**Hand-over after customer visit**

The customer moulds small technical parts and wants a finished product of its own. It is a small six-legged walking robot with a camera, for schools and clubs, ages 14 and up. Pupils write the software, so the boards must stay within reach.

It has to carry:
- a Raspberry Pi Zero W, 65 x 30 mm, holes 58 x 23 mm
- its camera module 1.3, looking ahead, 25 x 24 mm, holes 21 x 12.5 mm, with its view of 54 x 41 degrees kept free
- the lithium cell they stock: 3.7 V, 1.4 Ah, 45 x 11 x 29 mm. Its 11 mm may swell by a tenth.

Targets:
- 20,000 a year.
- At most 300 g and 170 mm high. While walking it stays within a 180 mm circle, so that several can share a table.
- One hour on a charge, at an average draw of 4.4 W.
- 50 mm/s on tables and hard floors, indoors and dry, stepping over a 5 mm cable.
- It can face any way: half a turn within 2 s, and it may go on turning the same way for ever.
- Two arms that pupils pose by hand and that stay put. They carry nothing.
- Pupils will hold the legs or twist the body while it runs. Nothing may break.
- 10 N pressed on any one foot must do no harm.
- A fall from a 750 mm table must not throw the cell loose.

Cost: 25 euros from the factory, without computer, camera and cell, and with the tools paid for separately.

Two limits on their side. Their tools open in two halves and take at most two side slides. Assembly is by hand at benches with screwdrivers, and they won't handle glue that has to cure.

## Design

## What the feet and hands ask

At 300 g the robot weighs 3 N. I design for four cases:

- **Walking:** one foot carries all 3 N and scuffs with 0.6 x 3 = 1.8 N.
- **Pressing:** 10 N upward on one foot.
- **Holding:** legs or body are held while a motor runs, or are forced by hand.
- **Falling:** I allow about 150 g, so the 27 g cell pulls with 40 N.

## Two motors for six legs

| Layout | At the brief's limits | Verdict |
|---|---|---|
| Two servos a leg | 12 x 9 g = 108 g; at 2 euros each, 24 of the 25 euros | out on cost |
| One motor for each side's legs | steering puts the sides out of step, so three feet no longer stand together | out |
| One motor walks, one turns the torso on a leg cage | two small brushed motors, 34 g | chosen |

The torso carries the crank plane with it, so the robot walks where it faces. Everything electrical sits above the turntable. No wire crosses it, and the torso can turn without end.

## One circle becomes six steps

Two crank wheels, 23.2 mm apart with 5 mm throw, turn in phase and carry a plate. A single crank would let the plate swing; two keep it upright. The plate's stem carries a three-armed hub, which runs round a circle of 5 mm radius.

- **Tripod A** follows the hub. Each upper link pivots on the ring, each lower link on a hub arm.
- **Tripod B** moves against it. Each upper link is a lever that slides and rocks on an upright post.

For the side legs the foot moves 3.2 times as far as the hub in A and 1.5 times in B. One crank turn therefore gives 10 x 3.2 + 10 x 1.5 = 47 mm. I expect about 45 mm after play.

Scuffing feet would turn the hub on its stem and take its arms out of line with the legs. A cross slide in the base stops that: the hub can go anywhere but cannot turn.

## Motors against loads

The motor is a 130 size: 10,500 rpm, 3.5 mN m stalled at 1.3 A.

| | Walk | Turn |
|---|---|---|
| Reduction | 30/8 x 34/12 x 32/10 x 25/10 = 85 | 30/8 x (32/12)³ x 48/10 = 341 |
| Speed | 90 rpm | 22.5 rpm |
| Needed | 3 N x 5 mm + 1.8 N x 16 mm = 44 N mm | 2 N x 0.3 x 21 mm + 1.8 N x 16 mm = 41 N mm, as the hub is dragged round too |
| Given at that speed | 0.95 x 85 x 0.7 = 56 N mm | 0.94 x 341 x 0.6 = 190 N mm |

Speed, not torque, sets the turning ratio. Gears run on 2 mm steel pins and the crank wheels on moulded journals. At these speeds ball bearings would only add cost.

## When a hand holds on

Each train's last pinion is driven through a slip clutch: six sprung tongues with detents in a notched gear. It slips at about 75 N mm, an estimate.

- **Torso:** it slips at 75 x 4.8 = 360 N mm, before the motor stalls.
- **Cranks:** it slips at 75 x 2.5 = 190 N mm. The driver's 1 A limit stalls the motor earlier, at about 160 N mm. Here the clutch guards against a hand forcing the legs.

A motor held at that 1 A turns 1² x 2.85 ohm = 2.85 W into heat. Its can sheds about 0.02 W a degree, so it would end up some 140 degrees above the air round it. Pupils write the computer's software, so the cut-off can't depend on that. A small controller on the driver board, with a fixed program, does it: once the root mean square of a motor's current over a second passes 0.45 A, both are put to sleep for ten. A plain mean would let short grips at 1 A make up to 0.45 x 1² x 2.85 = 1.28 W, or some 64 degrees. Walking needs about 0.3 A. The worst a hand can do is to hold a motor just under the limit: 0.45² x 2.85 = 0.58 W, or about 30 degrees.

With 10 N on an A foot whose leg stands plumb, the lower link bends its hub pin with 10 N x 18.7 mm = 187 N mm. The pin is 4.2 mm thick with a 1.65 mm screw hole (7.1 mm³), so it sees 26 MPa. ABS yields at about 42.

## Turntable and cage

A ring and a three-lobed base, joined by six pillars, form the cage. The ring has 48 inner teeth and a track on which the torso slides. Hooks on the torso reach 0.7 mm under the ring's inner edge and hold it down.

## An open head

The computer sits on a driver board, above a tray without a lid, so pupils reach the boards. The cell stands on edge beside the boards. A clamp would have to give as the cell swells. Instead, 36 x 22 mm of foam tape holds it to a gusseted wall, and 1.1 mm stays free on its other side. The tape releases when its tab is pulled.

A knock or a puncture can set a pouch cell on fire, and 17 mm of this one stand above the tray's rim. A guard on two screws covers them. Its side stays 3 mm off the cell even when that has swollen, and its skirt leans on the rim. Under a thumb's 50 N, a strip of that side 25 mm wide and 18 mm high bends an estimated 0.4 mm. The leads leave through a notch at the rear.

The driver board carries a 3 A resettable fuse, charger, 5 V step-up, both motor bridges and the controller that cuts them off. The motor leads rise through the neck. The camera's flat cable passes between the front standoffs, and its slack lies under the driver board.

A hood shades the lens. Its edges lie about 45 degrees off the lens axis, above and at the sides; the view needs 32 at its corners.

## Arms that stay where they are put

An O-ring of 1 mm cord, squeezed to 0.8 mm, brakes each shoulder and elbow. Stops hold the claws above the legs, as drawn by about 1 mm.

## Pieces and tools

At 20,000 a year every plastic piece is moulded: 68 pieces from 34 shapes. One leg and one swivel serve all six places, and both trains share their motor pinion, crown gear, clutch gear and output pinion.

| Pieces | Material | Process | What it asks of the shape |
|---|---|---|---|
| Torso, covers, cage, hub, drive plate, posts, links, legs, arms, head, cell guard | ABS | injection moulding | walls near 1.5 mm, mostly 0.6 degree draft |
| Gears, crank wheels, swivels, hub guide | acetal | injection moulding | a gear's teeth all in one half of the tool |
| Toes | TPE | injection moulding | a hole that stretches over a peg |
| Driver board | FR4 | etched, reflowed | 65 x 30 mm, the computer's hole pattern |
| Motors, pins, screws, O-rings, spacers, connectors, tape, cell, computer, motion sensor, camera | – | bought | – |

Windows in the legs and upper arms let the tool form clips and hooks without slides. Only the drive plate, forearm, tray (one slide each) and neck (two) need any.

## Assembly and service

1. Build the cage upward: base, guide, hub, posts with their links, ring.
2. Fill both torso halves, close them with four screws, and press the torso into the ring.
3. Drive the stem's screw through the hole in the base.
4. Snap on the legs, then fit neck, arms, tray, boards and front plate.
5. Lower the cell in, press it to its wall and plug it in. Screw its guard on last.

Legs unclip for repair, and the cell comes out once its guard's two screws are undone.

## Check against the brief

| Target | Verdict |
|---|---|
| 300 g | about 270 g estimated; to be weighed |
| 170 mm high | met: 149 mm, about 155 as the torso rocks |
| 180 mm circle | met: with the hub 5 mm out, a leg leans 44 degrees and its toe reaches 81 mm from the axis, so 162 mm |
| 1 hour at 4.4 W | 5.2 Wh / 4.4 W = 1.2 h; to be tested |
| 50 mm/s | 45 mm x 1.5 turns/s = 67 mm/s expected; to be tested |
| 5 mm cable | feet lift about 9 mm in mid-stride; to be tested |
| Half turn in 2 s | 1.3 s at 135 degrees/s; to be tested |
| Endless turning | met |
| Boards in reach, view free, room for swelling | met |
| Arms stay put | to be tested |
| Held or twisted while running | a held motor gets about 30 degrees above the air round it, by estimate; cut-off and clutches to be tested; the walking cover's screw boss is still too close to yield, see below |
| 10 N on a foot | hub pin at 26 of 42 MPa; leg clips and the rest of the path to be tested |
| Cell stays in a fall | to be tested |
| Two slides at most, no curing glue | met |
| Hand assembly with screwdrivers | not yet: capacitors and leads are soldered to the motors, a socket to the computer, and a pin header and three sockets to the driver board. They must be bought ready soldered, or the customer asked for a soldering bench |
| 25 euros | not costed; two motors, moulded pivots and shared shapes serve it. Parts, moulding and assembly must be priced before release |

Two points of the shape still need a change:
- When the walking clutch slips, the cover that carries the cranks reaches an estimated 34 MPa at a screw boss. That is close to ABS's yield, and slips will repeat. The boss must grow thicker or the clutch's tongues softer: walking asks only 44 / 2.5 = 18 N mm of them.
- The claws pass only about 1 mm above the raised legs. An error of 0.1 mm at the elbow's stop lowers the claw's tip by 0.1 x 38 / 4.4 = 0.9 mm, so the stops must hold the arms higher.

A trade-off I accept:
- The torso rocks by about 5 degrees as it walks.

Two risks stay until tests clear them:
- A knock or a puncture can set the pouch cell on fire. Before release its guard must pass drop tests.
- A held motor overheats if its cut-off fails. Before release both motors must be held, at full and at part power, and their heat measured.

design.py (build123d, millimetres) builds the pieces and their assembly, and ends with product, the parts list, where each made piece names the folder of its shop programs. Its other words: bodies: what moves as one, the first standing still; joins: how the copies of a body hold; joints: a tree, each at 0 in the pose drawn; stops: copies that meet at the end of a range; loops: pins that close a linkage; couples: gears, screws, belts and cables; followers: pushed along until they touch; cables: drawn only; order: each copy with the way it comes from, and how far; show: about six seconds of the product at work; pushed: stays until it is moved on; yearly: how many are made in a year; spec: the ratings, loads, sizes and flows of such a product; turn: leaves its place by turning; drives: what moves each axis; balances: it walks, flies, swims or balances. Part 1 of 3:

FILE: design.py
"""A six-legged camera walker. Two motors in the torso: one walks, one turns the torso on the leg cage."""

import functools
from math import acos, asin, atan2, cos, degrees, hypot, pi, radians, sin, sqrt, tan

from build123d import *


# Mouldings
WALL = 1.5
DRAFT, NOTCH_DRAFT = 0.6, 3  # degrees: the least, and where the mould's halves shut on each other
PLAY, CLOSE = 0.2, 0.15  # in moulded running fits, and in those that set the stride
SCREW, PILOT, CLEAR, BOSS = 2.0, 1.65, 2.3, 4.6  # tapping screws and their bosses
JOURNAL, JOURNAL_HEAD = 4.2, 5.4  # moulded pivots under washer-head screws

CAGE_TURN = 6.5  # the cage under the torso
CRANK_POSE = 22  # past bottom dead centre
ARM_POSE = {-1: (18, 5), 1: (30, -6)}  # right and left: upper arm from plumb, forearm from level
ARM_LOWEST = {-1: (16, 0), 1: ARM_POSE[1]}  # on their stops, where the claws pass over the legs
ARM_LIFTS = {-1: (42, 17), 1: (44, 40)}  # shoulder and elbow from the pose, until they meet tray or upper arm

# Cage. Tripod A follows the hub, tripod B moves against it.
TRIPOD_A, TRIPOD_B = (-90, 30, 150), (-30, 90, 210)
RING_TOP, RING_STEP, RING_UNDER = 67.5, 62.7, 58.5
RING_R, RING_LOW_R = 33.5, 32.3
RING_HOLE_R = 17
RING_TRACK = 67.0  # the torso slides here
RING_TEETH_TOP = 64.2
BOSS_UNDER = 53.5  # bosses for posts and swivels
SKIRT_R, SKIRT_FOOT_R, SKIRT_IN_R = 30.7, 29.4, 27.8
SKIRT_FOOT, SKIRT_STEP = 44, 48
PILLAR_R, PILLAR_ANGLE, PILLAR_D, PILLAR_FOOT = 26.2, 24.5, 4.4, 31
BASE_UNDER, BASE_BEVEL, BASE_FLOOR, BASE_RIM, BASE_SOCKET = 25.5, 26.8, 27.3, 31, 33.5
BASE_DISC_R, BASE_BOSS_D, BASE_HOLE_D = 17, 6.6, 11  # the hole passes the stem's screw and its driver
POST_R, POST_D, POST_FOOT = 29.5, 3.0, 31.3
POST_UPPER, POST_LOWER = 48.3, 35.5  # heights of the two links on a post
POST_GAP, POST_PIN_D = 3.65, 2.4  # cross pins above and below the upper link
POST_PIN_HALF, POST_COLLAR_D = 5.3, 9.8  # the lower link's pins, and the collar that keeps its lugs down on them
SWIVEL_R, SWIVEL_Z = 24, 49.8
SWIVEL_D, SWIVEL_TAPER, SWIVEL_COLLAR, SWIVEL_SEAT = 3.4, 0.06, 3.6, 6.2  # stem and bore taper alike
SWIVEL_SLIT, SWIVEL_PRONG, SWIVEL_BARB, SWIVEL_TIP = 1.3, 5, 0.45, 1.5  # each barb gives 0.38 to pass the bore, at 3 % of strain

# Hub
HUB_DROP = 45  # crank pins to the hub's underside
HUB_R, HUB_BOSS_D, HUB_BOSS_H, HUB_ARM_R = 14.5, 11.4, 12.3, 36
HUB_ARM_W, HUB_ARM_H = (7.4, 9.6), (7.4, 4.2)  # each arm is a channel: its width at the ends and at the knee, its height at the boss and beyond the knee
HUB_ARM_KNEE = 20  # from here outward it passes under a swivel
HUB_SWIVEL_R, HUB_SOCKET_H = 10, 7.8
HUB_PIN_L = 5
STEM_D, STEM_RIB, STEM_COLLAR_D, STEM_JOURNAL_L = 8, 3, 11, 6.6

# Hub guide: it slides across the base and the hub slides along it, so that the hub goes anywhere but cannot turn
GUIDE_ANGLE, GUIDE_TRAVEL, GUIDE_FOOT = TRIPOD_A[0], 5.3, 7
GUIDE_PEGS = [(0, -12), (0, 12), (15.5, 0)]  # two run in line with the hub's push; the third holds the blade down
TRACK_UNDER, TRACK_TOP = 27.4, 29.2
BLADE, BLADE_T, BLADE_TOP = (11, 26.4), 2.4, 44.8  # its edges, from the cage's axis

# Links
BAR_D, CLIP_W, SWIVEL_MOUTH, LEG_MOUTH = 3.0, 6.8, 2.3, 2.0  # a link's bar snaps into a clip
LINK_W, LINK_H, LINK_GAP, WEB_T, WEB_CLEAR = 12, 4.4, 7.2, 1.4, 4.5
UPPER_A, LOWER_A, UPPER_B, LOWER_B = 26.5, 18.7, 39, 23
LOWER_A_DROP = 2.6  # its bar below the hub
LUG_D, LUG_WALL = 7, 1.2
LOWER_B_WEB = 8.6  # starts so far out that the link can hang plumb beside the post's foot

# Leg: x down its length from the upper pivot, y across, z outward
KNEE = 14  # between its two pivots
LEG_WALL, LEG_RECESS, LEG_EDGE, LEG_BACK, LEG_PARTING = 1.9, 0.9, 0.8, -7, -3
LEG_CROWN = [(-7.4, -3), (-6.2, 3.4), (-2.4, 8.8), (4.4, 11.7), (15, 12), (26, 9.8), (34, 6.6), (40.2, 2.4), (42.8, -3)]
LEG_FLANK = [(-4.2, -3), (-3.2, 2), (0, 6.7), (5.8, 9.4), (15, 10), (26, 8), (33.6, 5.3), (39.6, 1.6), (42.2, -3)]
LEG_WIDTHS = [(-10, 10), (2, 10.3), (14, 10), (26, 8.7), (35, 7.5), (45, 6.1)]  # x, half width
LEG_GROOVE, LEG_TONGUE, TOE_PEG = 26, 39.4, 35.5
LEG_RUN_OUT = [(-6, 5.6), (0, 8.9)]  # the sunk strip fades into the crown above the upper window
TOE_TIP, TOE_R, TOE_MIDDLE, TOE_UNDER = 44.2, 5, -1.7, -6.3

# Torso: x forward, y up, z outward from the seam
TORSO_FLOOR, TORSO_TOP = 67.1, 100.5
TORSO_ROWS = [(66, -26, 30.6, 30.1), (77, -24.6, 29.8, 28.1), (86, -22.6, 27.8, 25.8), (94, -20, 25.3, 23.4), (102, -17.2, 22.2, 20.5)]  # height, rear, front, half width
TORSO_FACET = (27, 22.3)  # half width at floor and top
BULGE_REAR, BULGE_TOP, BULGE_R = -29.4, 85, 10.3  # over the walking crown gear
PACK_HALF, PACK_CORNER, PACK_EDGE = 27, 4, 2.5
PACK_SEAM = [(-15, 68.8), (-29, 68.8), (-46.5, 72.2), (-52, 75.4), (-46.3, 100), (-15, 100)]
PACK_SIDE = {-1: [(-15.8, 69.1), (-30, 69.3), (-45.4, 73.3), (-50.6, 77.8), (-46.2, 97.6), (-15.8, 97.6)],
             1: [(-15.8, 69.1), (-30, 69.3), (-43.6, 72.2), (-47.8, 75.6), (-46.4, 97.6), (-15.8, 97.6)]}
PACK_GRIP = (-39, 85.2, 17.3, 5.7)  # recess: place, length, width
PACK_CAP = (-37, 17, 0.2)  # the panel round the motors' tails: front edge, half width, height; one with the halves
PACK_CREASE = [(-45.3, 80.4), (-48.6, 74), (-49.8, 75)]  # under the walking motor's bulge
PACK_LAND = [(82.5, -1), (83, 17.6), (95.8, 9.8), (96.3, -1)]  # height and depth: it blunts the ridge inside, where the walls of backpack and trunk meet
NECK_BOSSES, NECK_BOSS_Z, NECK_BOSS_D, NECK_BOSS_HALF = (-11.5, 5.5), 105.5, 6.8, 9.5
TORSO_SCREWS = dict(front=(28.8, 68), top=(12.6, 104), pack=(-21.6, 94.2), rear=(-28.2, 66.8))
SCREW_SEAT = 2.5  # of these, left of the seam
PLATE_HALF, PLATE_TOP_HALF = 2.5, 1.6  # the drive plate: half its thickness over the ribs, and where it passes the crank wheels' screws
PLATE_EDGE, PLATE_NECK, PLATE_RAMP = 2.6, 4.7, (-6, -8.4)  # its edge beyond the crank pins, half its width at the stem, and where it thickens
PLATE_WEB, PLATE_RIB, PLATE_NECK_L = 1.8, 2.3, 6  # the neck is solid
PLATE_SLOT = (15.5, PLATE_HALF + CLOSE)  # half length, half width
CHEEK_HALF, SPIGOT = 14.4, (RING_UNDER - 0.1, 60.5)  # flat cheeks guide the plate, and their feet centre the torso in the ring
LEAD_SLOT = (-18, -15.1, 3.4)
CHEST_FOOT, CHEST_HALF = 88.5, (6.3, 7.5)
CHEST_BACK = [(24.5, CHEST_FOOT), (20.4, TORSO_TOP)]
CHEST_PINS, CHEST_PIN_D = [(21.2, 92), (19.5, 96)], 2
CHEST_LEDGE, CHEST_LEDGE_T = 4.5, 1  # behind the window's edge: where it starts from the seam, and how far it stands behind the window's back
SHOULDER, PEG_D, PEG_TIP_D, PEG_STEP, PEG_TIP = (1.9, 92.2), 5, 4.9, 27.5, 32

# Gears. Pinions are shifted out and wheels in, so centre distances are standard
FINE, COARSE, SHIFT = 0.5, 0.8, 0.3
MOTOR_TEETH, CROWN_TEETH, PINION_TEETH, WHEEL_TEETH = 8, 30, 12, 32
PINK_TEETH, PINK_PINION, OUTPUT_TEETH, CRANK_TEETH, RING_TEETH = 34, 10, 10, 25, 48
PIN_D, BORE = 2.0, 2.15
WHEEL_T, CLUTCH_T, CLUTCH_WEB, CLUTCH_R, CLUTCH_HUB_D = 1.8, 3, 1, 5.1, 4.4
CROWN_R, CROWN_T, CROWN_L, CROWN_AXIS = 8.6, 1.2, 10.9, 3.9  # CROWN_AXIS: its back to the motor's axis
MOTOR_PINION_L, PINK_L, IDLER_L = 5, 5.8, 5.1
OUTPUT_COLLAR, OUTPUT_L, OUTPUT_BORE_L = 6.7, 10.6, 8.4
TONGUES, TONGUE_T, TONGUE_L, TONGUE_SLIT = 6, 0.8, 5.8, 1.5
NOTCHES, DETENT_LIFT, DETENT_FLANK, DETENT_H = 18, 0.3, 35, 1.2  # the clutch slips at about 75 N mm; a click bends each tongue with 2.7 N, to 26 MPa

# Motors, size 130
MOTOR_D, MOTOR_FLATS, MOTOR_L, MOTOR_CAP = 20.1, 15.1, 25, 5
MOTOR_NOSE, MOTOR_NOSE_L, MOTOR_TAIL, MOTOR_TAIL_L, MOTOR_SHAFT_L = 6.15, 1.7, 10, 2.3, 10

# Walking drive, right half; depths are from the seam
THROW, CRANK_HALF, CRANK_Z, CRANK_D = 5, 11.6, 82.2, 22.4
CRANK_DEPTH, CRANK_T, CRANK_TEETH_T, CRANK_HUB_L, CRANK_PIN_TOP = 8.1, 5.3, 4.2, 4.3, 9.2
CRANK_RELIEF, CRANK_LAND = 0.2, (7.3, 8.6)  # a smooth land on the wheel's back keeps its teeth off the cover
CRANK_ROOT_D, CRANK_ROOT_L, CRANK_ROOT_FILLET = 6.6, 3.3, 0.8  # it runs on the thick root of a stepped journal, whose tip only takes the screw
CRANK_SEAT = CRANK_DEPTH - CRANK_HUB_L - 0.1  # the end of its journal
COVER_DEPTH, COVER_T, COVER_TAIL_T = 8.2, 2.2, 1.3  # thick under the cranks, thin over the motor
COVER_RIB, COVER_RIB_H = 1.7, 3.5
COVER_PILOT_END = 8.6  # under the heads of both covers' screws
CLUTCH_FLOAT, THRUST_T, THRUST_GAP = 0.15, 1.2, 55  # the clutch runs between a nose of the torso, open so many degrees each way for the pink wheel, and a finger of the cover
CROWN_AT, CROWN_DEPTH, PINK_DEPTH, ORANGE_DEPTH = (-6.6, 77.8), 21, 18.3, 16.1
WALK_TILT, WALK_REACH = 12.5, 15.8  # the motor's slope, and its face from the crown gear's axis
WALK_SCREWS = [(19.6, 71.7), (11, 95.4), (-19.1, 71.7)]
WALK_PIN_L, WALK_PIN_DEPTHS = 15, (24, 24, 21.9)  # each pin lies between two blind holes
HOLD_TUBES, HOLD_TUBE_D = [(-33.5, 78.9), (-33.5, 85.5)], 6.2  # bear on the turning motor

# Turning drive, left half
TURN_DEPTH, TURN_MOTOR_Z, TURN_REACH = 13, 82.2, 14.8
BLUE_TOP, GREEN_TOP, BLACK_TOP = 72.2, 75.1, 77.5
SHELF, PIN_TOP, TURN_PIN_L = (86.3, 87.7), 88.8, 20
OUTPUT_SEATS, OUTPUT_PIN_TOP = [(77.8, 79), (81.4, 82.6)], 82.8
OUTPUT_LIFT = 6.4  # the turning pinion goes in so high, and drops into its bearing
LEFT_COVER = (3.0, 4.2)
STRAP_END, STRAP_GAP, STRAP_W = -31, 10.6, 3  # the cover's two straps keep the motor in its cradle
TURN_SCREWS = [(-7, 94.5), (21.6, 72.7), (-19.1, 71.4)]

# Arms: z outward from ARM_DEPTH
ARM_DEPTH, SHOULDER_H, UPPER_ARM, EYE_D, EYE_T = 27.3, 8.4, 20.3, 7.8, 4.7
SHOULDER_WINDOWS, SHOULDER_WINDOW, SHOULDER_FLAT, SHOULDER_T = 5.6, 2.9, 8.3, 1.9
ELBOW_D, ELBOW_H, FOREARM, FOREARM_MID = 8.4, 9, 16.5, 4.7
ELBOW_SEAT, ELBOW_GAP = 1.7, 0.2  # the screw seats on the journal's end and leaves the eye free
SHOULDER_RING, ELBOW_RING, CORD, SQUEEZED, GROOVE_L = 4.8, 4, 1, 0.8, 1.35  # an O-ring on each pivot holds the pose
SHOULDER_WALL, SHOULDER_HEAD = 1.2, 8  # the cap's wall, and the head of its hub's screw
BARREL, FLANGE, FLANGE_REACH = 9, 1.6, 6.9  # the shoulder hub
SHOULDER_HUB = (PEG_STEP - ARM_DEPTH + 0.1, PEG_TIP - ARM_DEPTH - 0.1)
SHOULDER_BARB = 0.5  # on a hook under each window, at 2 % of strain
SHOULDER_BEVEL = (-2.5, (11.6, 12.3), (10.6, 9.8))  # the cap slopes most at its top: the middle, and half axes at rim and face
STOP_HALF, SHOULDER_SWING = 14, 48  # degrees: half the width of a stop's tooth, and the shoulder's way between its stops
SHOULDER_STOP, ELBOW_STOP = (5.7, 7.7), (4.05, 4.75)  # radii between which the stops bear
CLAW_STEM, CLAW_CATCH, CLAW_BARB = (9.2, 4.4, 3.2), 6.6, 0.42  # two prongs, at 2 % of strain
CLAW_MIDDLE, CLAW_R, CLAW_IN_R, CLAW_HALF, CLAW_WALL = 11.2, 10.3, 5.6, 4.3, 1.1

# Head. Its three pieces have draft and even walls for the mould
NECK_FOOT, NECK_HALF, NECK_FRONT, NECK_REAR = TORSO_TOP + 0.1, 11, 21.1, (-18.4, -22.2)
NECK_SCREWS = [(x, y) for x in (-3, 17.7) for y in (-7.6, 7.6)]
TRAY_UNDER, TRAY_RIM = 109, 124
TRAY_REAR, TRAY_FRONT = -46, 45
TRAY_HALF = 30
CELL, CELL_AT, CELL_SWELL = (45, 11, 29), (6.2, -20.25, 111.7), 1.1  # at: the middle of its lower edge; it may swell by a tenth
CELL_TAPE, CELL_WALL, CELL_WALL_TOP, CELL_GUSSETS = (36, 1.1, 22), 1.2, 139, 15.5  # it stands on a bed, taped to a gusseted wall that keeps the boards off it
TAB_TOP, LID_POSTS = 130.6, [(41, 26.8, 133.6), (-41, 13, 129.7)]
GUARD_SKIRT, GUARD_FOOT, GUARD_ROOF = 121.5, 124.2, 141.9  # the cell's guard: its skirt outside the tray's rim, its other edges, and its roof's underside
GUARD_ROOM = (-19.3, 31.7, -30.1, -13.25)  # its inside at the skirt's edge, in x and y
GUARD_SCREWS = [(-22.9, -26.5), (35.3, -26.5)]
BOARD, BOARD_CORNER, BOARD_X, BOARD_Z, BOARD_T = (65, 30), 3, 2.8, 131.1, 1.6
BOARD_Y = 3.5
BOARD_HOLES = [(x, y) for x in (-29, 29) for y in (-11.5, 11.5)]  # Raspberry Pi Zero pattern, 58 x 23
SPACER_L, STANDOFF_L, COMPUTER_T, STACKING_H = 10, 20, 1.4, 5
STACK_D, STACK_FLATS, STACK_THREAD = 2.5, 5, 6  # M2.5 spacers and standoffs
FACE_BACK, FACE_FRONT, FACE_HALF, FACE_FOOT, FACE_TOP = 37, 47.7, 24.3, 110, 149
HOOD_HALF, HOOD_TOP = 13, 147.6
HOOD_SIDE = [(48.9, 110.8), (61, 139.8), (60.2, 149)]
FACE_SCREWS, FACE_SEAT, FACE_PILOT_END = [(-16, 118.5), (16, 118.5)], 46, 39.3  # y, z and x; they leave the middle to the camera's cable
LENS_Z, LENS_D, LENS_H, CAMERA_X = 132.5, 7.4, 5.2, 41.5
CAMERA_EDGES = (-9.4, 14.5)  # from the lens: the socket's edge and the other
CAMERA_HOLES = [(y, z) for y in (-10.5, 10.5) for z in (0, 12.5)]  # Raspberry Pi camera 1.3: 21 x 12.5, the lens in line with one pair


# ---------------------------------------------------------------- features

def polar(radius, angle):
    return radius * cos(radians(angle)), radius * sin(radians(angle))


def bearing(a, b):
    return degrees(atan2(b[1] - a[1], b[0] - a[0]))


def step(start, length, angle):
    return tuple(u + v for u, v in zip(start, polar(length, angle)))


def meet(a, from_a, b, from_b):
    """The point at these distances from a and b, left of the line from a to b."""
    span = hypot(b[0] - a[0], b[1] - a[1])
    return step(a, from_a, bearing(a, b) + degrees(acos((from_a**2 + span**2 - from_b**2) / (2 * from_a * span))))


def polygon(points, radius=0):
    face = Face(Wire.make_polygon(points))
    return face.fillet_2d(radius, face.vertices()) if radius else face


def oblong(x0, x1, y0, y1, radius=0):
    return polygon([(x0, y0), (x1, y0), (x1, y1), (x0, y1)], radius)


def disc(at, d):
    return Pos(*at) * Face(Wire.make_circle(d / 2))


def slot(a, b, width):
    with BuildSketch() as sketch:
        SlotCenterPoint([(u + v) / 2 for u, v in zip(a, b)], b, width)
    return sketch.face()


def sector(inner, outer, start, end):
    with BuildSketch() as sketch:
        with BuildLine():
            arcs = [CenterArc((0, 0), r, start, end - start) for r in (inner, outer)]
            for t in (0, 1):
                Line(arcs[0] @ t, arcs[1] @ t)
        make_face()
    return sketch.face()


def both_sides(points):
    """An outline that is symmetric about x, from its upper half."""
    return points + [(x, -y) for x, y in reversed(points) if y]


def prism(face, start, end, angle=0, on=Plane.XY):
    """The face at height start, drawn to end; it narrows by angle, or widens if that is negative."""
    way = 1 if end > start else -1
    solid = Solid.extrude(Pos(0, 0, start) * face, (0, 0, end - start))
    if angle:
        sides = [f for f in solid.faces() if abs(f.normal_at().Z) < 0.5]
        solid = solid.draft(sides, Plane((0, 0, start), z_dir=(0, 0, way)), angle)
    return on * solid


def pad(face, start, end, angle=DRAFT, mode=Mode.ADD, on=Plane.XY):
    add(prism(face, start, end, angle, on), mode=mode)


def pocket(face, start, end, angle=DRAFT, on=Plane.XY):
    pad(face, start, end, angle, Mode.SUBTRACT, on)


def slab(face, half, angle=DRAFT, mode=Mode.ADD, on=Plane.XY):
    """Drafted both ways from the parting plane."""
    add(prism(face, 0, half, angle, on) + prism(face, 0, -half, angle, on), mode=mode)


def boss(at, d, start, end, angle=DRAFT, on=Plane.XY):
    pad(disc(at, d), start, end, angle, on=on)


def hole(at, d, start, end, angle=0, on=Plane.XY):
    pocket(disc(at, d), start, end, angle, on)


def pilot(at, mouth, end, on=Plane.XY):
    """For a tapping screw."""
    hole(at, PILOT, mouth, end, DRAFT, on)


def turned(profile, mode=Mode.ADD, on=Plane.XY):
    """A body of revolution about the plane's normal, from (radius, height) points."""
    add(on * Solid.revolve(Plane.XZ * polygon(profile), 360, Axis.Z), mode=mode)


def gear_face(module, teeth, shift, phase=0, addendum=1.0, dedendum=1.25, backlash=0.16):
    """A 20 degree involute gear with a tooth at phase; backlash in modules."""
    pitch, pressure = module * teeth / 2, radians(20)
    base, root, tip = pitch * cos(pressure), pitch + module * (shift - dedendum), pitch + module * (shift + addendum)
    involute = lambda a: tan(a) - a
    half = lambda r: degrees((pi / 2 + 2 * shift * tan(pressure) - backlash) / teeth + involute(pressure) - involute(acos(min(base / r, 1))))
    start = max(base, root)
    radii = (start, (start + tip) / 2, tip)
    edges = []
    for k in range(teeth):
        middle, following = phase + k * 360 / teeth, phase + (k + 1) * 360 / teeth
        rising, falling = ([polar(r, middle + way * half(r)) for r in radii] for way in (-1, 1))
        feet = [polar(root, a) for a in (middle - half(start), middle + half(start), following - half(start))]
        if start > root + 0.06:
            edges += [Edge.make_line(feet[0], rising[0]), Edge.make_line(falling[0], feet[1])]
        else:
            rising[0], falling[0] = feet[:2]
        edges += [Edge.make_three_point_arc(*rising), Edge.make_line(rising[2], falling[2]), Edge.make_three_point_arc(*falling), Edge.make_line(*feet[1:])]
    return Face(Wire(edges))


def meshed(phase, teeth, direction, mate_teeth):
    """The phase of the gear that lies in that direction and meshes with this one."""
    return direction + 180 + 180 / mate_teeth + (direction - phase) * teeth / mate_teeth


def centres(module, *teeth):
    return module * sum(teeth) / 2


# ---------------------------------------------------------------- layout

CRANKS = [(CRANK_HALF, CRANK_Z), (-CRANK_HALF, CRANK_Z)]
ORANGE_AT = meet(CRANKS[1], centres(COARSE, OUTPUT_TEETH, CRANK_TEETH), CRANKS[0], centres(COARSE, OUTPUT_TEETH, CRANK_TEETH))
PINK_AT = meet(ORANGE_AT, centres(FINE, PINK_PINION, WHEEL_TEETH), CROWN_AT, centres(FINE, PINION_TEETH, PINK_TEETH))
WALK_PINS = (CROWN_AT, PINK_AT, ORANGE_AT)
THRUST_DEPTH = ORANGE_DEPTH - CLUTCH_WEB - OUTPUT_L - CLUTCH_FLOAT
WALK_MOTOR, WALK_DEPTH = step(CROWN_AT, -WALK_REACH, -WALK_TILT), CROWN_DEPTH - CROWN_AXIS
ALONG_WALK_MOTOR = Pos(*WALK_MOTOR) * Rot(0, 0, -WALK_TILT)  # x along its shaft, from its face
CRANK_SPIN = 90 + CRANK_POSE
CROWN_SPIN = 180 + WALK_TILT
PINK_SPIN = meshed(CROWN_SPIN, PINION_TEETH, -bearing(CROWN_AT, PINK_AT), PINK_TEETH)
ORANGE_SPIN = meshed(PINK_SPIN, PINK_PINION, -bearing(PINK_AT, ORANGE_AT), WHEEL_TEETH)
CRANK_PHASES = [meshed(ORANGE_SPIN, OUTPUT_TEETH, -bearing(ORANGE_AT, c), CRANK_TEETH) - CRANK_SPIN for c in CRANKS]

OUTPUT_X = sqrt(centres(COARSE, RING_TEETH, -OUTPUT_TEETH) ** 2 - TURN_DEPTH**2)
IDLER_X = OUTPUT_X - centres(FINE, PINION_TEETH, WHEEL_TEETH)
TURN_MOTOR_X = IDLER_X - TURN_REACH
BLACK_SPIN = meshed(180, PINION_TEETH, 0, WHEEL_TEETH)
GREEN_SPIN = meshed(BLACK_SPIN, PINION_TEETH, 180, WHEEL_TEETH)
BLUE_SPIN = meshed(GREEN_SPIN, PINION_TEETH, 0, WHEEL_TEETH)
OUTPUT_BEARING = bearing((0, 0), (OUTPUT_X, TURN_DEPTH))
RING_PHASE = OUTPUT_BEARING - (BLUE_SPIN + OUTPUT_BEARING) * OUTPUT_TEETH / RING_TEETH - CAGE_TURN

HUB_X, PINS_Z = step((0, CRANK_Z), THROW, -CRANK_SPIN)
HUB_Z = PINS_Z - HUB_DROP
STANDOFFS = [(BOARD_X + x, BOARD_Y + y) for x, y in BOARD_HOLES]
PILLARS = [polar(PILLAR_R, a + way * PILLAR_ANGLE) for a in TRIPOD_B for way in (-1, 1)]


# ---------------------------------------------------------------- cage

def swivel_bore(mouth, length):
    """A lead-in, the bearing, and behind its ledge the room for the barbs."""
    r, ledge, room = (SWIVEL_D + CLOSE) / 2, SWIVEL_SEAT - 0.2, SWIVEL_D / 2 + SWIVEL_BARB + 0.2
    turned([(0, 0), (r + 0.4, 0), (r + SWIVEL_TAPER, 0.4), (r, ledge), (room, ledge), (room + 0.1, length), (0, length)], Mode.SUBTRACT, mouth)


def make_ring():
    floor = RING_UNDER + WALL
    root = COARSE * (RING_TEETH / 2 + SHIFT + 1.25)
    with BuildPart() as ring:
        turned([(RING_HOLE_R, RING_UNDER), (RING_LOW_R - 0.1, RING_UNDER), (RING_LOW_R, RING_STEP), (RING_R - 0.1, RING_STEP), (RING_R, RING_TOP),
                (RING_R - WALL, RING_TOP), (RING_R - WALL - 0.1, RING_STEP + WALL), (RING_LOW_R - WALL, RING_STEP + WALL), (RING_LOW_R - WALL - 0.1, floor),
                (root + 1.7, floor), (root + 1.5, RING_TRACK), (root + 0.3, RING_TRACK), (root + 0.2, RING_TEETH_TOP),
                (18, RING_TEETH_TOP), (18, floor), (RING_HOLE_R + 0.4, floor), (RING_HOLE_R, floor - 0.4)])
        pocket(gear_face(COARSE, RING_TEETH, SHIFT, RING_PHASE, addendum=1.2, dedendum=0.7, backlash=-0.2), floor, RING_TOP, -DRAFT)  # inner teeth
        for angle in TRIPOD_A:
            for way in (-1, 1):
                add(Rot(0, 0, angle) * skirt(way))
            at = polar(SWIVEL_R, angle)
            seat = SWIVEL_Z + SWIVEL_COLLAR + 0.1
            boss(at, 6.6, RING_UNDER, seat)
            swivel_bore(Plane((*at, seat)), RING_TOP - seat)
        for angle in TRIPOD_B:
            at = polar(POST_R, angle)
            boss(at, 5.3, RING_UNDER, BOSS_UNDER)
            hole(at, POST_D + PLAY, RING_UNDER, BOSS_UNDER, -DRAFT)
        for at in PILLARS:
            boss(at, PILLAR_D, RING_UNDER + 0.6, PILLAR_FOOT)
            pilot(at, PILLAR_FOOT, PILLAR_FOOT + 6)
    return ring.part


def skirt(way):
    """The curved apron on one side of a tripod A leg."""
    window = [(10.9, RING_UNDER + 3), (11.9, SKIRT_FOOT), (15.2, SKIRT_FOOT), (16.4, SKIRT_STEP), (19.3, SKIRT_STEP), (22.3, RING_UNDER + 3)]
    with BuildPart() as apron:
        turned([(SKIRT_IN_R, RING_UNDER + 0.3), (SKIRT_R, RING_UNDER + 0.3), (SKIRT_FOOT_R, SKIRT_FOOT), (SKIRT_IN_R + 0.2, SKIRT_FOOT)])
        pad(polygon([(way * y, z) for y, z in window], 1), 10, RING_R, 0, Mode.INTERSECT, Plane.YZ)
    return apron.part


def make_base():
    socket = polar(PILLAR_R, PILLAR_ANGLE)
    corners = both_sides([(socket[0], socket[1]), (POST_R, 0)])
    lobe = lambda reach: Face(polygon(corners).outer_wire().offset_2d(reach))
    with BuildPart() as base:
        boss((0, 0), 2 * BASE_DISC_R, BASE_UNDER, BASE_FLOOR, 0)
        for angle in TRIPOD_B:
            here = Rot(0, 0, angle)
            pad(here * lobe(BASE_BOSS_D / 2 + 0.2), BASE_BEVEL, BASE_RIM)
            pad(here * lobe(BASE_BOSS_D / 2 + 0.2), BASE_BEVEL, BASE_UNDER, 30)
            pad(here * oblong(BASE_DISC_R - 3, PILLAR_R - 2, -5, 5), BASE_UNDER, BASE_FLOOR, 0)
            pocket(here * lobe(BASE_BOSS_D / 2 - 1.3), BASE_RIM, BASE_FLOOR)
            boss(polar(POST_R, angle), BASE_BOSS_D - 0.4, BASE_FLOOR, POST_FOOT)
            hole(polar(POST_R, angle), POST_D + PLAY, BASE_FLOOR, POST_FOOT, -DRAFT)
        for at in PILLARS:
            boss(at, BASE_BOSS_D, BASE_FLOOR, BASE_SOCKET)
            hole(at, PILLAR_D - 0.4, PILLAR_FOOT, BASE_SOCKET, -3)
            hole(at, CLEAR, BASE_UNDER, PILLAR_FOOT)
            hole(at, 4.2, PILLAR_FOOT - WALL, BASE_UNDER, -DRAFT)
        boss((0, 0), BASE_HOLE_D + 2 * WALL, BASE_UNDER, TRACK_TOP)
        pad(track_faces(13)[0], BASE_UNDER, BASE_FLOOR, 0)
        for rim, recess in zip(track_faces(8.6), track_faces(JOURNAL_HEAD + 0.8)):
            pad(rim, BASE_UNDER, TRACK_TOP)
            pocket(recess, TRACK_UNDER, BASE_UNDER, -DRAFT)
        for track in track_faces(JOURNAL + CLOSE, PLAY):
            pocket(track, TRACK_UNDER, TRACK_TOP, 0)
        hole((0, 0), BASE_HOLE_D, TRACK_UNDER, TRACK_TOP, -DRAFT)
        hole((0, 0), BASE_HOLE_D, TRACK_UNDER, BASE_UNDER, -DRAFT)
    return base.part


def track_faces(width, slack=0.0):
    """The guide's long track through the middle, and the short one of its third peg."""
    reach, aside = GUIDE_PEGS[1][1] + GUIDE_TRAVEL, GUIDE_PEGS[2][0]
    return [Rot(0, 0, GUIDE_ANGLE) * track for track in (slot((0, -reach), (0, reach), width), slot((aside, -GUIDE_TRAVEL), (aside, GUIDE_TRAVEL), width + slack))]


def make_hub_guide():
    """A wishbone round the stem's screw. Its pegs run in the base's tracks, over washer-head screws; the blade stands in a slot of the hub's arm."""
    foot, peg_end = TRACK_TOP + 0.1, TRACK_UNDER - 0.1
    with BuildPart() as guide:
        pad(oblong(*BLADE, -BLADE_T / 2, BLADE_T / 2), foot, BLADE_TOP)
        chamfer(guide.faces().sort_by(Axis.Z)[-1].edges(), 0.5)
        for end in GUIDE_PEGS[:2]:
            pad(slot(GUIDE_PEGS[2], end, GUIDE_FOOT), foot, foot + 2, 0)
        for at in GUIDE_PEGS:
            boss(at, JOURNAL, foot, peg_end, 0)
            pilot(at, peg_end, peg_end + 4.6)
    return guide.part


def blade_way():
    """Where the guide's blade runs along an arm."""
    return oblong(BLADE[0] - GUIDE_TRAVEL, BLADE[1] + GUIDE_TRAVEL, -BLADE_T / 2 - 0.05, BLADE_T / 2 + 0.05)


def hub_arm():
    """A channel along x, deepest at the boss."""
    (narrow, wide), (high, low) = HUB_ARM_W, HUB_ARM_H
    with BuildPart(mode=Mode.PRIVATE) as arm:
        pad(polygon(both_sides([(0, narrow / 2), (HUB_BOSS_D / 2 + 1, narrow / 2), (HUB_ARM_KNEE, wide / 2), (HUB_ARM_R, narrow / 2)])), 0, high, 1)
        boss((HUB_ARM_R, 0), narrow + 0.2, 0, high, 1)
        pocket(polygon([(HUB_SWIVEL_R - 1, high), (HUB_ARM_KNEE, low), (2 * HUB_ARM_R, low), (2 * HUB_ARM_R, high)]), -wide, wide, 0, Plane.XZ)
        pocket(blade_way(), WALL, high, -DRAFT)
        boss((HUB_ARM_R, 0), JOURNAL, 0, -HUB_PIN_L)
        pilot((HUB_ARM_R, 0), -HUB_PIN_L, WALL)
        hole((HUB_ARM_R, 0), 3, low, WALL, 1)
    return arm.part


def make_hub():
    with BuildPart() as hub:
        boss((0, 0), 2 * HUB_R, 0, WALL, 0)
        boss((0, 0), HUB_BOSS_D, 0, HUB_BOSS_H)
        arm = hub_arm()
        add([Rot(0, 0, angle) * arm for angle in TRIPOD_A])
        for angle in TRIPOD_B:
            at = polar(HUB_SWIVEL_R, angle)
            boss(at, 7, 0, HUB_SOCKET_H)
            pad(Rot(0, 0, angle) * oblong(0, HUB_SWIVEL_R, -1, 1), 0, HUB_SOCKET_H - 0.4)
            swivel_bore(Plane((*at, HUB_SOCKET_H), z_dir=(0, 0, -1)), HUB_SOCKET_H)
        pocket(Rot(0, 0, GUIDE_ANGLE) * blade_way(), 0, WALL, 0)
        low, high = (JOURNAL + CLOSE) / 2, (STEM_D + CLOSE) / 2  # the stem bears at both ends
        turned([(0, 0), (low, 0), (low, WALL), (low + 0.4, WALL + 0.4), (high - 0.1, WALL + 0.4), (high, HUB_BOSS_H - 0.5), (high + 0.5, HUB_BOSS_H), (0, HUB_BOSS_H)], Mode.SUBTRACT)
    return hub.part


def make_post():
    """The upright pivot of a tripod B leg."""
    top, collar = BOSS_UNDER - 0.2, POST_LOWER + LUG_D / 2 + CLOSE
    with BuildPart(mode=Mode.PRIVATE) as plate:
        slab(oblong(-LINK_W, LINK_W, collar, collar + WALL), POST_COLLAR_D / 2 + 1, on=Plane.YZ)
    with BuildPart() as post:
        turned([(0, BASE_FLOOR + 0.4), (POST_D / 2 - 0.4, BASE_FLOOR + 0.4), (POST_D / 2, BASE_FLOOR + 0.8), (POST_D / 2, RING_UNDER - 0.9),
                (POST_D / 2 - 0.4, RING_UNDER - 0.5), (0, RING_UNDER - 0.5)])
        slab(oblong(-CLIP_W / 2, CLIP_W / 2, POST_FOOT + 0.1, top), 0.7, 0, on=Plane.YZ)
        boss((0, 0), 5.4, top - 1.1, top, 0)
        for way in (-1, 1):
            boss((0, POST_UPPER + way * POST_GAP), POST_PIN_D, -LINK_W / 2, LINK_W / 2, 0, Plane.XZ)
        boss((0, POST_LOWER), BAR_D, -POST_PIN_HALF, POST_PIN_HALF, 0, Plane.XZ)
        slab(oblong(-0.7, 0.7, collar + 0.5, POST_UPPER - 4.3), 3.3, 1, on=Plane.YZ)
        add(prism(disc((0, 0), POST_COLLAR_D), collar - 1, collar + 3) & plate.part)
    return post.part


def clip_mouth(width, length=3):
    """The way into a snap clip, along x from its bar, with a lead-in."""
    return polygon(both_sides([(0, width / 2), (1.5, width / 2), (length, width / 2 + 0.5 * (length - 1.5))]))


def make_swivel():
    """A clip for a link's bar, on a split stem that snaps into the ring or the hub."""
    r, barb = SWIVEL_D / 2, SWIVEL_COLLAR + SWIVEL_SEAT
    with BuildPart() as swivel:
        slab(disc((0, 0), 6), CLIP_W / 2, on=Plane.XZ)
        turned([(0, 2.4), (2.8, 2.4), (2.8, SWIVEL_COLLAR), (r + SWIVEL_TAPER, SWIVEL_COLLAR), (r, barb), (0, barb)])
        for way in (-1, 1):  # each barb is round like the stem, and stands out to its own side
            turned([(0, barb), (r, barb), (r, barb + 0.3), (r - 0.65, barb + SWIVEL_TIP), (0, barb + SWIVEL_TIP)], on=Plane((way * SWIVEL_BARB, 0, 0)))
        slab(oblong(-SWIVEL_SLIT / 2, SWIVEL_SLIT / 2, barb - SWIVEL_PRONG, barb + 3, 0.4), 2.5, -DRAFT, Mode.SUBTRACT, Plane.XZ)
        slab(disc((0, 0), BAR_D + PLAY), CLIP_W / 2, -DRAFT, Mode.SUBTRACT, Plane.XZ)
        slab(clip_mouth(SWIVEL_MOUTH), CLIP_W / 2, -DRAFT, Mode.SUBTRACT, Plane.XZ)
    return swivel.part


# ---------------------------------------------------------------- links: x from the inner pivot to the leg

def rails(side_view, plan):
    """Two side rails: their side view, cut to the plan, less the gap between them."""
    pad(side_view, -LINK_W, LINK_W, 0, on=Plane.XZ)
    slab(polygon(both_sides(plan)), LUG_D, 1, Mode.INTERSECT)
    slab(oblong(-LUG_D, plan[-1][0] + 1, -LINK_GAP / 2, LINK_GAP / 2), LUG_D, -1, Mode.SUBTRACT)


def bar(x):
    boss((x, 0), BAR_D, -LINK_GAP / 2 - 0.5, LINK_GAP / 2 + 0.5, 0, Plane.XZ)


def web(x0, x1):
    slab(oblong(x0, x1, -LINK_GAP / 2 - 0.5, LINK_GAP / 2 + 0.5), WEB_T / 2, 0)


def make_upper_link_a():
    with BuildPart() as link:
        rails(slot((0, 0), (UPPER_A, 0), LINK_H), [(-4, 6.6), (3, 6.6), (8, 5.4), (UPPER_A - 8, 5.4), (UPPER_A - 4, LINK_W / 2), (UPPER_A + 4, LINK_W / 2)])
        bar(0), bar(UPPER_A)
        pad(oblong(WEB_CLEAR, UPPER_A - WEB_CLEAR, -LINK_GAP / 2 - 0.5, LINK_GAP / 2 + 0.5), LINK_H / 2 - WEB_T, LINK_H / 2, 0)
    return link.part


def make_lower_link_a():
    """Swings on the hub's arm and carries the leg's load."""
    top = LOWER_A_DROP - 0.1
    with BuildPart() as link:
        rails(slot((7, 0), (LOWER_A, 0), LINK_H), [(7, LINK_W / 2), (LOWER_A + 4, LINK_W / 2)])
        bar(LOWER_A)
        for way in (-1, 1):
            slab(polygon([(x, way * y) for x, y in [(0.8, 3.4), (7.4, LINK_W / 2), (7.4, LINK_GAP / 2), (2.2, 1.6)]]), LINK_H / 2, 1)
        slab(polygon(both_sides([(1.5, 2.6), (7, 4.2), (LOWER_A - WEB_CLEAR, 4.2)])), WEB_T / 2, 0)
        boss((0, 0), 7.4, 0, top, 1)
        boss((0, 0), 7.4, 0, top - HUB_PIN_L + 0.2, 1)
        hole((0, 0), JOURNAL + 0.15, top - HUB_PIN_L, top, -DRAFT)
    return link.part


def make_upper_link_b():
    """A lever: the post stands in its window."""
    travel = POST_R - HUB_SWIVEL_R
    with BuildPart() as link:
        rails(slot((0, 0), (UPPER_B, 0), LINK_H), [(-4, LINK_W / 2), (UPPER_B + 4, LINK_W / 2)])
        bar(0), bar(UPPER_B)
        web(WEB_CLEAR, travel - THROW - 3)
        web(travel + THROW + 3.8, UPPER_B - WEB_CLEAR)
    return link.part


def make_lower_link_b():
    """Its lugs are closed outside. Each has a pocket, open below, for a pin of the post."""
    seat = POST_PIN_HALF + 0.1
    with BuildPart() as link:
        rails(slot((0, 0), (LOWER_B, 0), LINK_H), [(-4, LINK_W / 2), (LOWER_B + 4, LINK_W / 2)])
        bar(LOWER_B)
        web(LOWER_B_WEB, LOWER_B - WEB_CLEAR)
        with BuildPart(mode=Mode.PRIVATE) as lugs:
            rails(disc((0, 0), LUG_D), [(-4, seat + LUG_WALL), (4, seat + LUG_WALL)])
        add(lugs.part)
        way_in = prism(Pos(0, -LUG_D / 2) * saddle(LUG_D / 2, BAR_D + CLOSE, 1), -LINK_W, LINK_W, 0, Plane.XZ)
        add(way_in & prism(oblong(-LUG_D, LUG_D, -seat, seat), BAR_D / 2 + CLOSE, -LUG_D, -DRAFT), mode=Mode.SUBTRACT)
    return link.part


# ---------------------------------------------------------------- legs

@functools.cache
def leg_back(inset):
    """The leg's crowned back, wider than the leg; inset moves it into the wall."""
    sections = []
    for y, t in ((-11, 1.21), (0, 0), (11, 1.21)):
        points = [Vector(a[0] + t * (b[0] - a[0]), y, a[1] + t * (b[1] - a[1])) for a, b in zip(LEG_CROWN, LEG_FLANK)]
        ways = [Vector(0.02, 0, 1), *(q - p for p, q in zip(points, points[2:])), Vector(0.02, 0, -1)]
        points = [p + Vector(w.Z, 0, -w.X).normalized() * inset for p, w in zip(points, ways)]
        first, last = points[0], points[-1]
        back = Edge.make_spline(points, [ways[0].normalized(), ways[-1].normalized()], parameters=[0, 6, 12.5, 20, 31, 42, 50.5, 58, 63.5], scale=False)
        if inset:
            ends = [first + (-0.2, 0, -8), last + (0.2, 0, -8)]
            sides = [Edge.make_line(ends[0], first), Edge.make_line(last, ends[1])]
        else:
            ends = [Vector(first.X + 3.2, y, LEG_BACK), Vector(last.X - 6, y, LEG_BACK)]
            sides = [Edge.make_three_point_arc(ends[0], first + (0.8, 0, -2.6), first), Edge.make_three_point_arc(last, last + (-2, 0, -2.8), ends[1])]
        sections.append(Wire([sides[0], back, sides[1], Edge.make_line(ends[1], ends[0])]))
    return Solid.make_loft(sections)


@functools.cache
def leg_flanks(inset):
    """The room between the leg's two gently barrelled sides."""
    widest, fall = (-14, 0.0014) if inset > 1 else (LEG_PARTING, 0.0042)
    sections = []
    for x, half in LEG_WIDTHS:
        arcs = [Edge.make_three_point_arc(*[(x, way * (half - inset + 0.2 * (inset > 1) - fall * (z - widest) ** 2), z) for z in (-12, 2, 15)]) for way in (-1, 1)]
        sections.append(Wire([arcs[0], Edge.make_line(arcs[0] @ 1, arcs[1] @ 1), arcs[1], Edge.make_line(arcs[1] @ 0, arcs[0] @ 0)]))
    return Solid.make_loft(sections)


@functools.cache
def leg_body(inset):
    return leg_back(inset) & leg_flanks(inset)


def leg_notches():
    """The openings at the leg's ends: for the upper link, and for the toe."""
    inner = lambda half: half - LEG_WALL - 0.25
    top = prism(oblong(-12, -1, -inner(10), inner(10)), -12, 0.9, 1)
    with BuildSketch() as tip:
        add(polygon(both_sides([(LEG_TONGUE - 5.5, inner(6.9)), (45, inner(5.45))])))
        add(disc((LEG_TONGUE - 6.4, 0), 13.4), mode=Mode.SUBTRACT)
    return [top, prism(tip.face(), 9, LEG_BACK - 0.3, -NOTCH_DRAFT)]


def leg_window(x, foot):
    """The opening over a clip."""
    return prism(oblong(x - (BAR_D + PLAY) / 2, x + (BAR_D + PLAY) / 2, -CLIP_W / 2 - 0.1, CLIP_W / 2 + 0.1), -2, 15, -2.2) & prism(oblong(-9, 30, -9, 9), foot, 15)

def make_leg():
    with BuildPart(mode=Mode.PRIVATE) as inside:
        for x in (0, KNEE):
            pad(oblong(x - 0.6, x + 0.6, -11, 11), LINK_H / 2 + 0.1, 14, -DRAFT)  # the link's ends bear on this rib
            pad(oblong(x - 2.8, x + 2.8, -CLIP_W / 2, CLIP_W / 2), -2.6, 14, -DRAFT)
            gusset = prism(polygon([(x - 2.6, -2.4), (x + 2.6, -2.4), (x + 7.4, 14), (x - 7.4, 14)]), -CLIP_W, CLIP_W, 0, Plane.XZ)  # stiffens the jaws
            for y in (-2.2, 2.2):
                add(gusset & prism(oblong(x - 9, x + 9, y - 0.45, y + 0.45), -2.6, 14, -DRAFT))
        boss((TOE_PEG, 0), 3, -4.5, 8, -DRAFT)
        add(leg_body(LEG_WALL - 0.5), mode=Mode.INTERSECT)
    with BuildPart(mode=Mode.PRIVATE) as groove:
        pad(polygon([(LEG_GROOVE + way * w, z) for way in (-1, 1) for w, z in [(0.85, -8), (0.75, LEG_PARTING), (1.2, 14)][::-way]]), -12, 12, 0, on=Plane.XZ)
        pad(polygon([*LEG_RUN_OUT, (0, 6), (KNEE, 6), (KNEE, 15), (LEG_RUN_OUT[0][0], 15)]), -CLIP_W / 2 - 0.4, CLIP_W / 2 + 0.4, 0, on=Plane.XZ)  # the sunk strip between the windows
        add(leg_body(LEG_RECESS), mode=Mode.SUBTRACT)
    with BuildPart() as leg:
        add(leg_body(0))
        flanks = [leg.faces().sort_by(Axis.Y)[side] for side in (0, -1)]
        fillet([edge for flank in flanks for edge in flank.edges() if edge.center().Z > LEG_BACK + 0.5], LEG_EDGE)
        add(groove.part, mode=Mode.SUBTRACT)
        add(leg_body(LEG_WALL), mode=Mode.SUBTRACT)
        add(leg_notches(), mode=Mode.SUBTRACT)
        add(inside.part)
        for x in (0, KNEE):
            add(leg_window(x, 0), mode=Mode.SUBTRACT)
            hole((x, 0), BAR_D + PLAY, -CLIP_W / 2 - 0.3, CLIP_W / 2 + 0.3, on=Plane.XZ)
            pocket(Pos(x, 0) * Rot(0, 0, -90) * clip_mouth(LEG_MOUTH), -CLIP_W, CLIP_W, 0, Plane.XZ)
    return leg.part


def make_toe():
    middle = TOE_TIP - TOE_R
    with BuildPart() as toe:
        with BuildSketch(Plane.XZ):
            with BuildLine():
                sole = ThreePointArc((middle + 1.3, 2.7), (TOE_TIP, TOE_MIDDLE), (middle, TOE_UNDER))
                Polyline(sole @ 1, (TOE_PEG - 4, TOE_UNDER), (TOE_PEG - 4.1, TOE_MIDDLE), (TOE_PEG - 4, 2.6), (middle - 2.6, 1.2), (middle - 0.4, -0.2), (middle + 0.3, -0.2), (middle + 0.3, 2.7), sole @ 0)
            make_face()
        extrude(amount=6, both=True)
        slab(polygon(both_sides([(TOE_PEG - 5, 5.55), (TOE_TIP + 1, 3.65)])), 6, 1, Mode.INTERSECT, Plane.XY.offset(TOE_MIDDLE))
        hole((TOE_PEG, 0), 2.7, -7, 4, -DRAFT)  # stretches over the peg
    return toe.part


# ---------------------------------------------------------------- torso: side -1 is the right half, 1 the left

def trunk(rows, inset):
    """Half of the egg-shaped trunk, before its floor, top and side are flattened."""
    sections = []
    for z, rear, front, half in rows:
        points = [((front - inset if a <= 90 else -rear - inset) * cos(radians(a)), z, (half - inset) * sin(radians(a))) for a in range(0, 181, 15)]
        skin = Edge.make_spline(points, [(0, 0, 1), (0, 0, -1)], parameters=list(range(13)))
        ends = [skin @ 1, *([skin @ 1 - (0, 0, 2), skin @ 0 - (0, 0, 2)] if inset > 0 else []), skin @ 0]
        sections.append(Wire([skin, *(Edge.make_line(a, b) for a, b in zip(ends, ends[1:]))]))
    return Solid.make_loft(sections)


def moved_in(points, inset):
    """A clockwise outline with every side moved inward."""
    moved = []
    for a, b, c in zip(points[-1:] + points[:-1], points, points[1:] + points[:1]):
        turn = (bearing(b, c) - bearing(a, b) + 180) % 360 - 180
        moved.append(step(b, inset / cos(radians(turn / 2)), bearing(a, b) + turn / 2 - 90))
    return moved


@functools.cache
def pack(side, inset):
    with BuildPart(mode=Mode.PRIVATE) as body:
        outlines = [Pos(0, 0, depth) * polygon(moved_in(points, inset), PACK_CORNER - inset) for points, depth in ((PACK_SEAM, -0.01 * (inset > 0)), (PACK_SIDE[side], PACK_HALF - inset))]
        loft(outlines, ruled=True)
        fillet(body.faces().sort_by(Axis.Z)[-1].edges(), PACK_EDGE - inset)
    return body.part


@functools.cache
def hull(side, inset):
    """Trunk and backpack as one body; inset moves every face into the wall."""
    slope = tan(radians(DRAFT))
    with BuildPart(mode=Mode.PRIVATE) as body:
        add(trunk(TORSO_ROWS, inset * 1.04))
        if side < 0:
            arch = prism(oblong(-21 + inset, -5, 60, BULGE_TOP - inset), 5, 32, 1) + prism(disc(CROWN_AT, 2 * (BULGE_R - inset) + 0.6), 5, 32, 1)
            add(trunk([(z, BULGE_REAR + (z - 66) / 30, front, half + 0.1) for z, _, front, half in TORSO_ROWS], inset * 1.04) & arch & prism(oblong(-25, -5.1, 50, 100), 5, 32, 1))
        low, high = TORSO_FACET
        pad(polygon([(TORSO_FLOOR + inset - 3 * slope, -3), (TORSO_FLOOR + inset + low * slope, low - inset - 0.14 * inset),
                     (TORSO_TOP - inset - high * slope, high - inset + 0.14 * inset), (TORSO_TOP - inset + 3 * slope, -3)]), -40, 40, 0, Mode.INTERSECT, Plane.YZ)
        add(pack(side, inset))
        if not inset:
            edge, half, proud = PACK_CAP
            add(pack(side, -proud) & prism(oblong(-60, edge, 60, 110), 0, half))
    return body.part


def chest_opening(play=0.0):
    """One side of the chest window's place in the front wall."""
    (low, high), (foot, top) = CHEST_HALF, CHEST_BACK
    with BuildPart(mode=Mode.PRIVATE) as room:
        outline = polygon([(CHEST_FOOT + play - 0.1, -1), (CHEST_FOOT + play + 0.3, low - play), (TORSO_TOP + 2, high - play), (TORSO_TOP + 2, -1)])
        pad(outline.fillet_2d(1.5, [outline.vertices().sort_by_distance((CHEST_FOOT, low))[0]]), 15, 32, 0, on=Plane.YZ)
        back = [step(foot, -3, bearing(foot, top)), (34, CHEST_FOOT - 3), (34, TORSO_TOP + 4), step(top, 4, bearing(foot, top))]
        pad(Pos(play, 0) * polygon(back), -1, 10, NOTCH_DRAFT, Mode.INTERSECT)
    return room.part


def chest_ledge():
    """The chest window's edge lies on it; it joins the boss of the window's pins to the wall"""
    foot, top = CHEST_BACK
    (x0, z0), (x1, z1) = step(foot, -WALL, bearing(foot, top)), top
    return polygon([(x0 - CHEST_LEDGE_T, z0), (x0 + WALL, z0), (x1 + WALL, z1), (x1 - CHEST_LEDGE_T, z1)])


def pedestal(at, d, foot):
    """A round boss on a stalk of its own width."""
    (x, y), way = at, 1 if foot < at[1] else -1
    return Face(Wire([Edge.make_three_point_arc((x + d / 2, y), (x, y + way * d / 2), (x - d / 2, y)),
                      *Wire.make_polygon([(x - d / 2, y), (x - d / 2, foot), (x + d / 2, foot), (x + d / 2, y)], close=False).edges()]))


def cover_boss(at, d=BOSS - 0.2):
    """Bosses close to the floor grow into it."""
    return pedestal(at, d, TORSO_FLOOR) if at[1] < TORSO_FLOOR + 5 else disc(at, d)


def torso_openings(side):
    """Notches in the rim: for the drive plate, the leads, the chest window and the walking motor's tail."""
    (length, width), (x0, x1, leads) = PLATE_SLOT, LEAD_SLOT
    way_in = polygon([(way * x, y) for way in (-1, 1) for x, y in [(length, TORSO_FLOOR - 2), (length, TORSO_FLOOR + 0.6), (length + 0.6, TORSO_FLOOR + WALL + 0.4)][::way]])
    cuts = [prism(way_in, -1, width, 0),
            prism(oblong(x0, x1, TORSO_TOP - 3, TORSO_TOP + 2), -1, leads, NOTCH_DRAFT), chest_opening()]
    if side < 0:
        cuts.append(ALONG_WALK_MOTOR * prism(saddle(WALK_DEPTH, MOTOR_TAIL + 0.1, NOTCH_DRAFT), -MOTOR_L - 5, -MOTOR_L + 0.5, 0, Plane.YZ))
        cuts.append(ALONG_WALK_MOTOR * prism(oblong(-MOTOR_L - 5, -MOTOR_L + 0.4, -7.1, 7.1), COVER_DEPTH + COVER_TAIL_T + 0.1, -1, -NOTCH_DRAFT))
    return cuts


def saddle(depth, d, angle=DRAFT):
    """A U-notch, open toward the seam, for a round part at that depth."""
    flare = (depth + 1) * tan(radians(angle))
    return Face(Wire([Edge.make_three_point_arc((d / 2, depth), (0, depth + d / 2), (-d / 2, depth)),
                      *Wire.make_polygon([(-d / 2, depth), (-d / 2 - flare, -1), (d / 2 + flare, -1), (d / 2, depth)], close=False).edges()]))


def pinion_notches():
    """The turning pinion's bearing is two half shells, one over the other: the upper opens toward the seam, the lower outward. They meet on a slope"""
    d, under = 2 * CLUTCH_R + PLAY, BLUE_TOP - CLUTCH_WEB - OUTPUT_COLLAR
    slope = [step((TORSO_FLOOR - 1.3, -1), length, 90 - NOTCH_DRAFT - 1) for length in (0, 2 * TURN_DEPTH)]
    above, below = (prism(polygon([*slope, (y, slope[1][1]), (y, -1)]), -20, 20, 0, Plane.YZ) for y in (TORSO_FLOOR + WALL + 0.5, under - 0.5))
    inward = prism(Pos(OUTPUT_X, 0) * saddle(TURN_DEPTH, d), -80, -60, 0, Plane.XZ)
    outward = prism(Pos(OUTPUT_X, 2 * TURN_DEPTH) * Rot(0, 0, 180) * saddle(TURN_DEPTH, d), -80, -60, 0, Plane.XZ)
    return inward & above, outward & below & prism(oblong(-20, 20, 60, 80), 0, TURN_DEPTH + 0.1)


def torso_keel(side):
    """Under the floor: a flat cheek beside the drive plate, its foot, which runs in the ring's hole, and a rib between them"""
    cheek, rib = PLATE_SLOT[1], OUTPUT_X - CLUTCH_R - 0.2
    with BuildPart(mode=Mode.PRIVATE) as keel:
        pad(oblong(-CHEEK_HALF, CHEEK_HALF, *SPIGOT), cheek, RING_HOLE_R)
        pad(oblong(rib - WALL, rib, SPIGOT[0] + 0.5, TORSO_FLOOR + 0.8), cheek, RING_HOLE_R)
        pad(disc((0, 0), 2 * (RING_HOLE_R - CLOSE)), 50, 70, 0, Mode.INTERSECT, Plane.ZX)
        pad(oblong(-CHEEK_HALF, CHEEK_HALF, SPIGOT[0], TORSO_FLOOR + 0.8), cheek, cheek + WALL)
        if side > 0:
            pad(oblong(rib - WALL / 2, CHEEK_HALF, BLUE_TOP - CLUTCH_WEB - OUTPUT_COLLAR, TORSO_FLOOR + 0.8), cheek, TURN_DEPTH)
    return keel.part


def torso_outside(side):
    """What both halves carry outside: neck bosses, screw ears, shoulder peg, and the keel and hooks that hold the ring."""
    ear = 7.5 if side < 0 else SCREW_SEAT
    for x in NECK_BOSSES:
        pad(pedestal((x, NECK_BOSS_Z), NECK_BOSS_D, TORSO_TOP - 0.8), 0, NECK_BOSS_HALF)
        pocket(oblong(x - 2.1, x + 2.1, TORSO_TOP - 2, NECK_BOSS_Z - 3.1), 0, NECK_BOSS_HALF - WALL)
        pilot((x, NECK_BOSS_Z), NECK_BOSS_HALF, 3.2)
        hole((x, NECK_BOSS_Z), 4.2, 0, 2, 1)
    pad(pedestal(TORSO_SCREWS["top"], BOSS, TORSO_TOP - 0.8), 0, ear)
    pad(pedestal(TORSO_SCREWS["rear"], BOSS, PACK_SEAM[0][1] + 0.8), 0, ear)
    boss(TORSO_SCREWS["front"], BOSS, 0, ear)
    boss(SHOULDER, 6.8, TORSO_FACET[1], PEG_STEP)
    turned([(0, PEG_STEP), (PEG_D / 2, PEG_STEP), (PEG_TIP_D / 2, PEG_TIP - 0.3), (PEG_TIP_D / 2 - 0.3, PEG_TIP), (0, PEG_TIP)], on=Plane((*SHOULDER, 0)))
    pilot(SHOULDER, PEG_TIP, TORSO_FACET[1] + 1.5)
    stop = Pos(*SHOULDER) * Rot(0, 0, ARM_LOWEST[side][0] + SHOULDER_SWING / 2 - 90)  # the shoulder's stop, on a rib from the peg's boss
    pad(stop * sector(3, SHOULDER_STOP[1] + 0.2, -STOP_HALF - 2, STOP_HALF + 2), TORSO_FACET[1] + 1, PEG_STEP - 0.1)
    pad(stop * sector(*SHOULDER_STOP, -STOP_HALF, STOP_HALF), PEG_STEP - 0.1, PEG_STEP + FLANGE - 0.1)
    edge, under = RING_HOLE_R - PLAY, RING_UNDER - 0.2
    with BuildPart(mode=Mode.PRIVATE) as hooks:
        turned([(10, TORSO_FLOOR + 0.6), (edge, TORSO_FLOOR + 0.6), (edge, under), (edge + 0.9, under), (edge + 0.9, under - 0.5), (edge - 0.4, under - 2), (10, under - 2)], on=Plane.ZX)
    for way in (-1, 1):
        add(hooks.part & prism(oblong(*sorted((way * PLATE_SLOT[0], way * 20)), 50, 70), 0, 3.6, 1))
    add(torso_keel(side))
    x, z, length, width = PACK_GRIP
    pocket(oblong(x - width / 2, x + width / 2, z - length / 2, z + length / 2, 2), PACK_HALF, PACK_HALF - 0.6, 20)
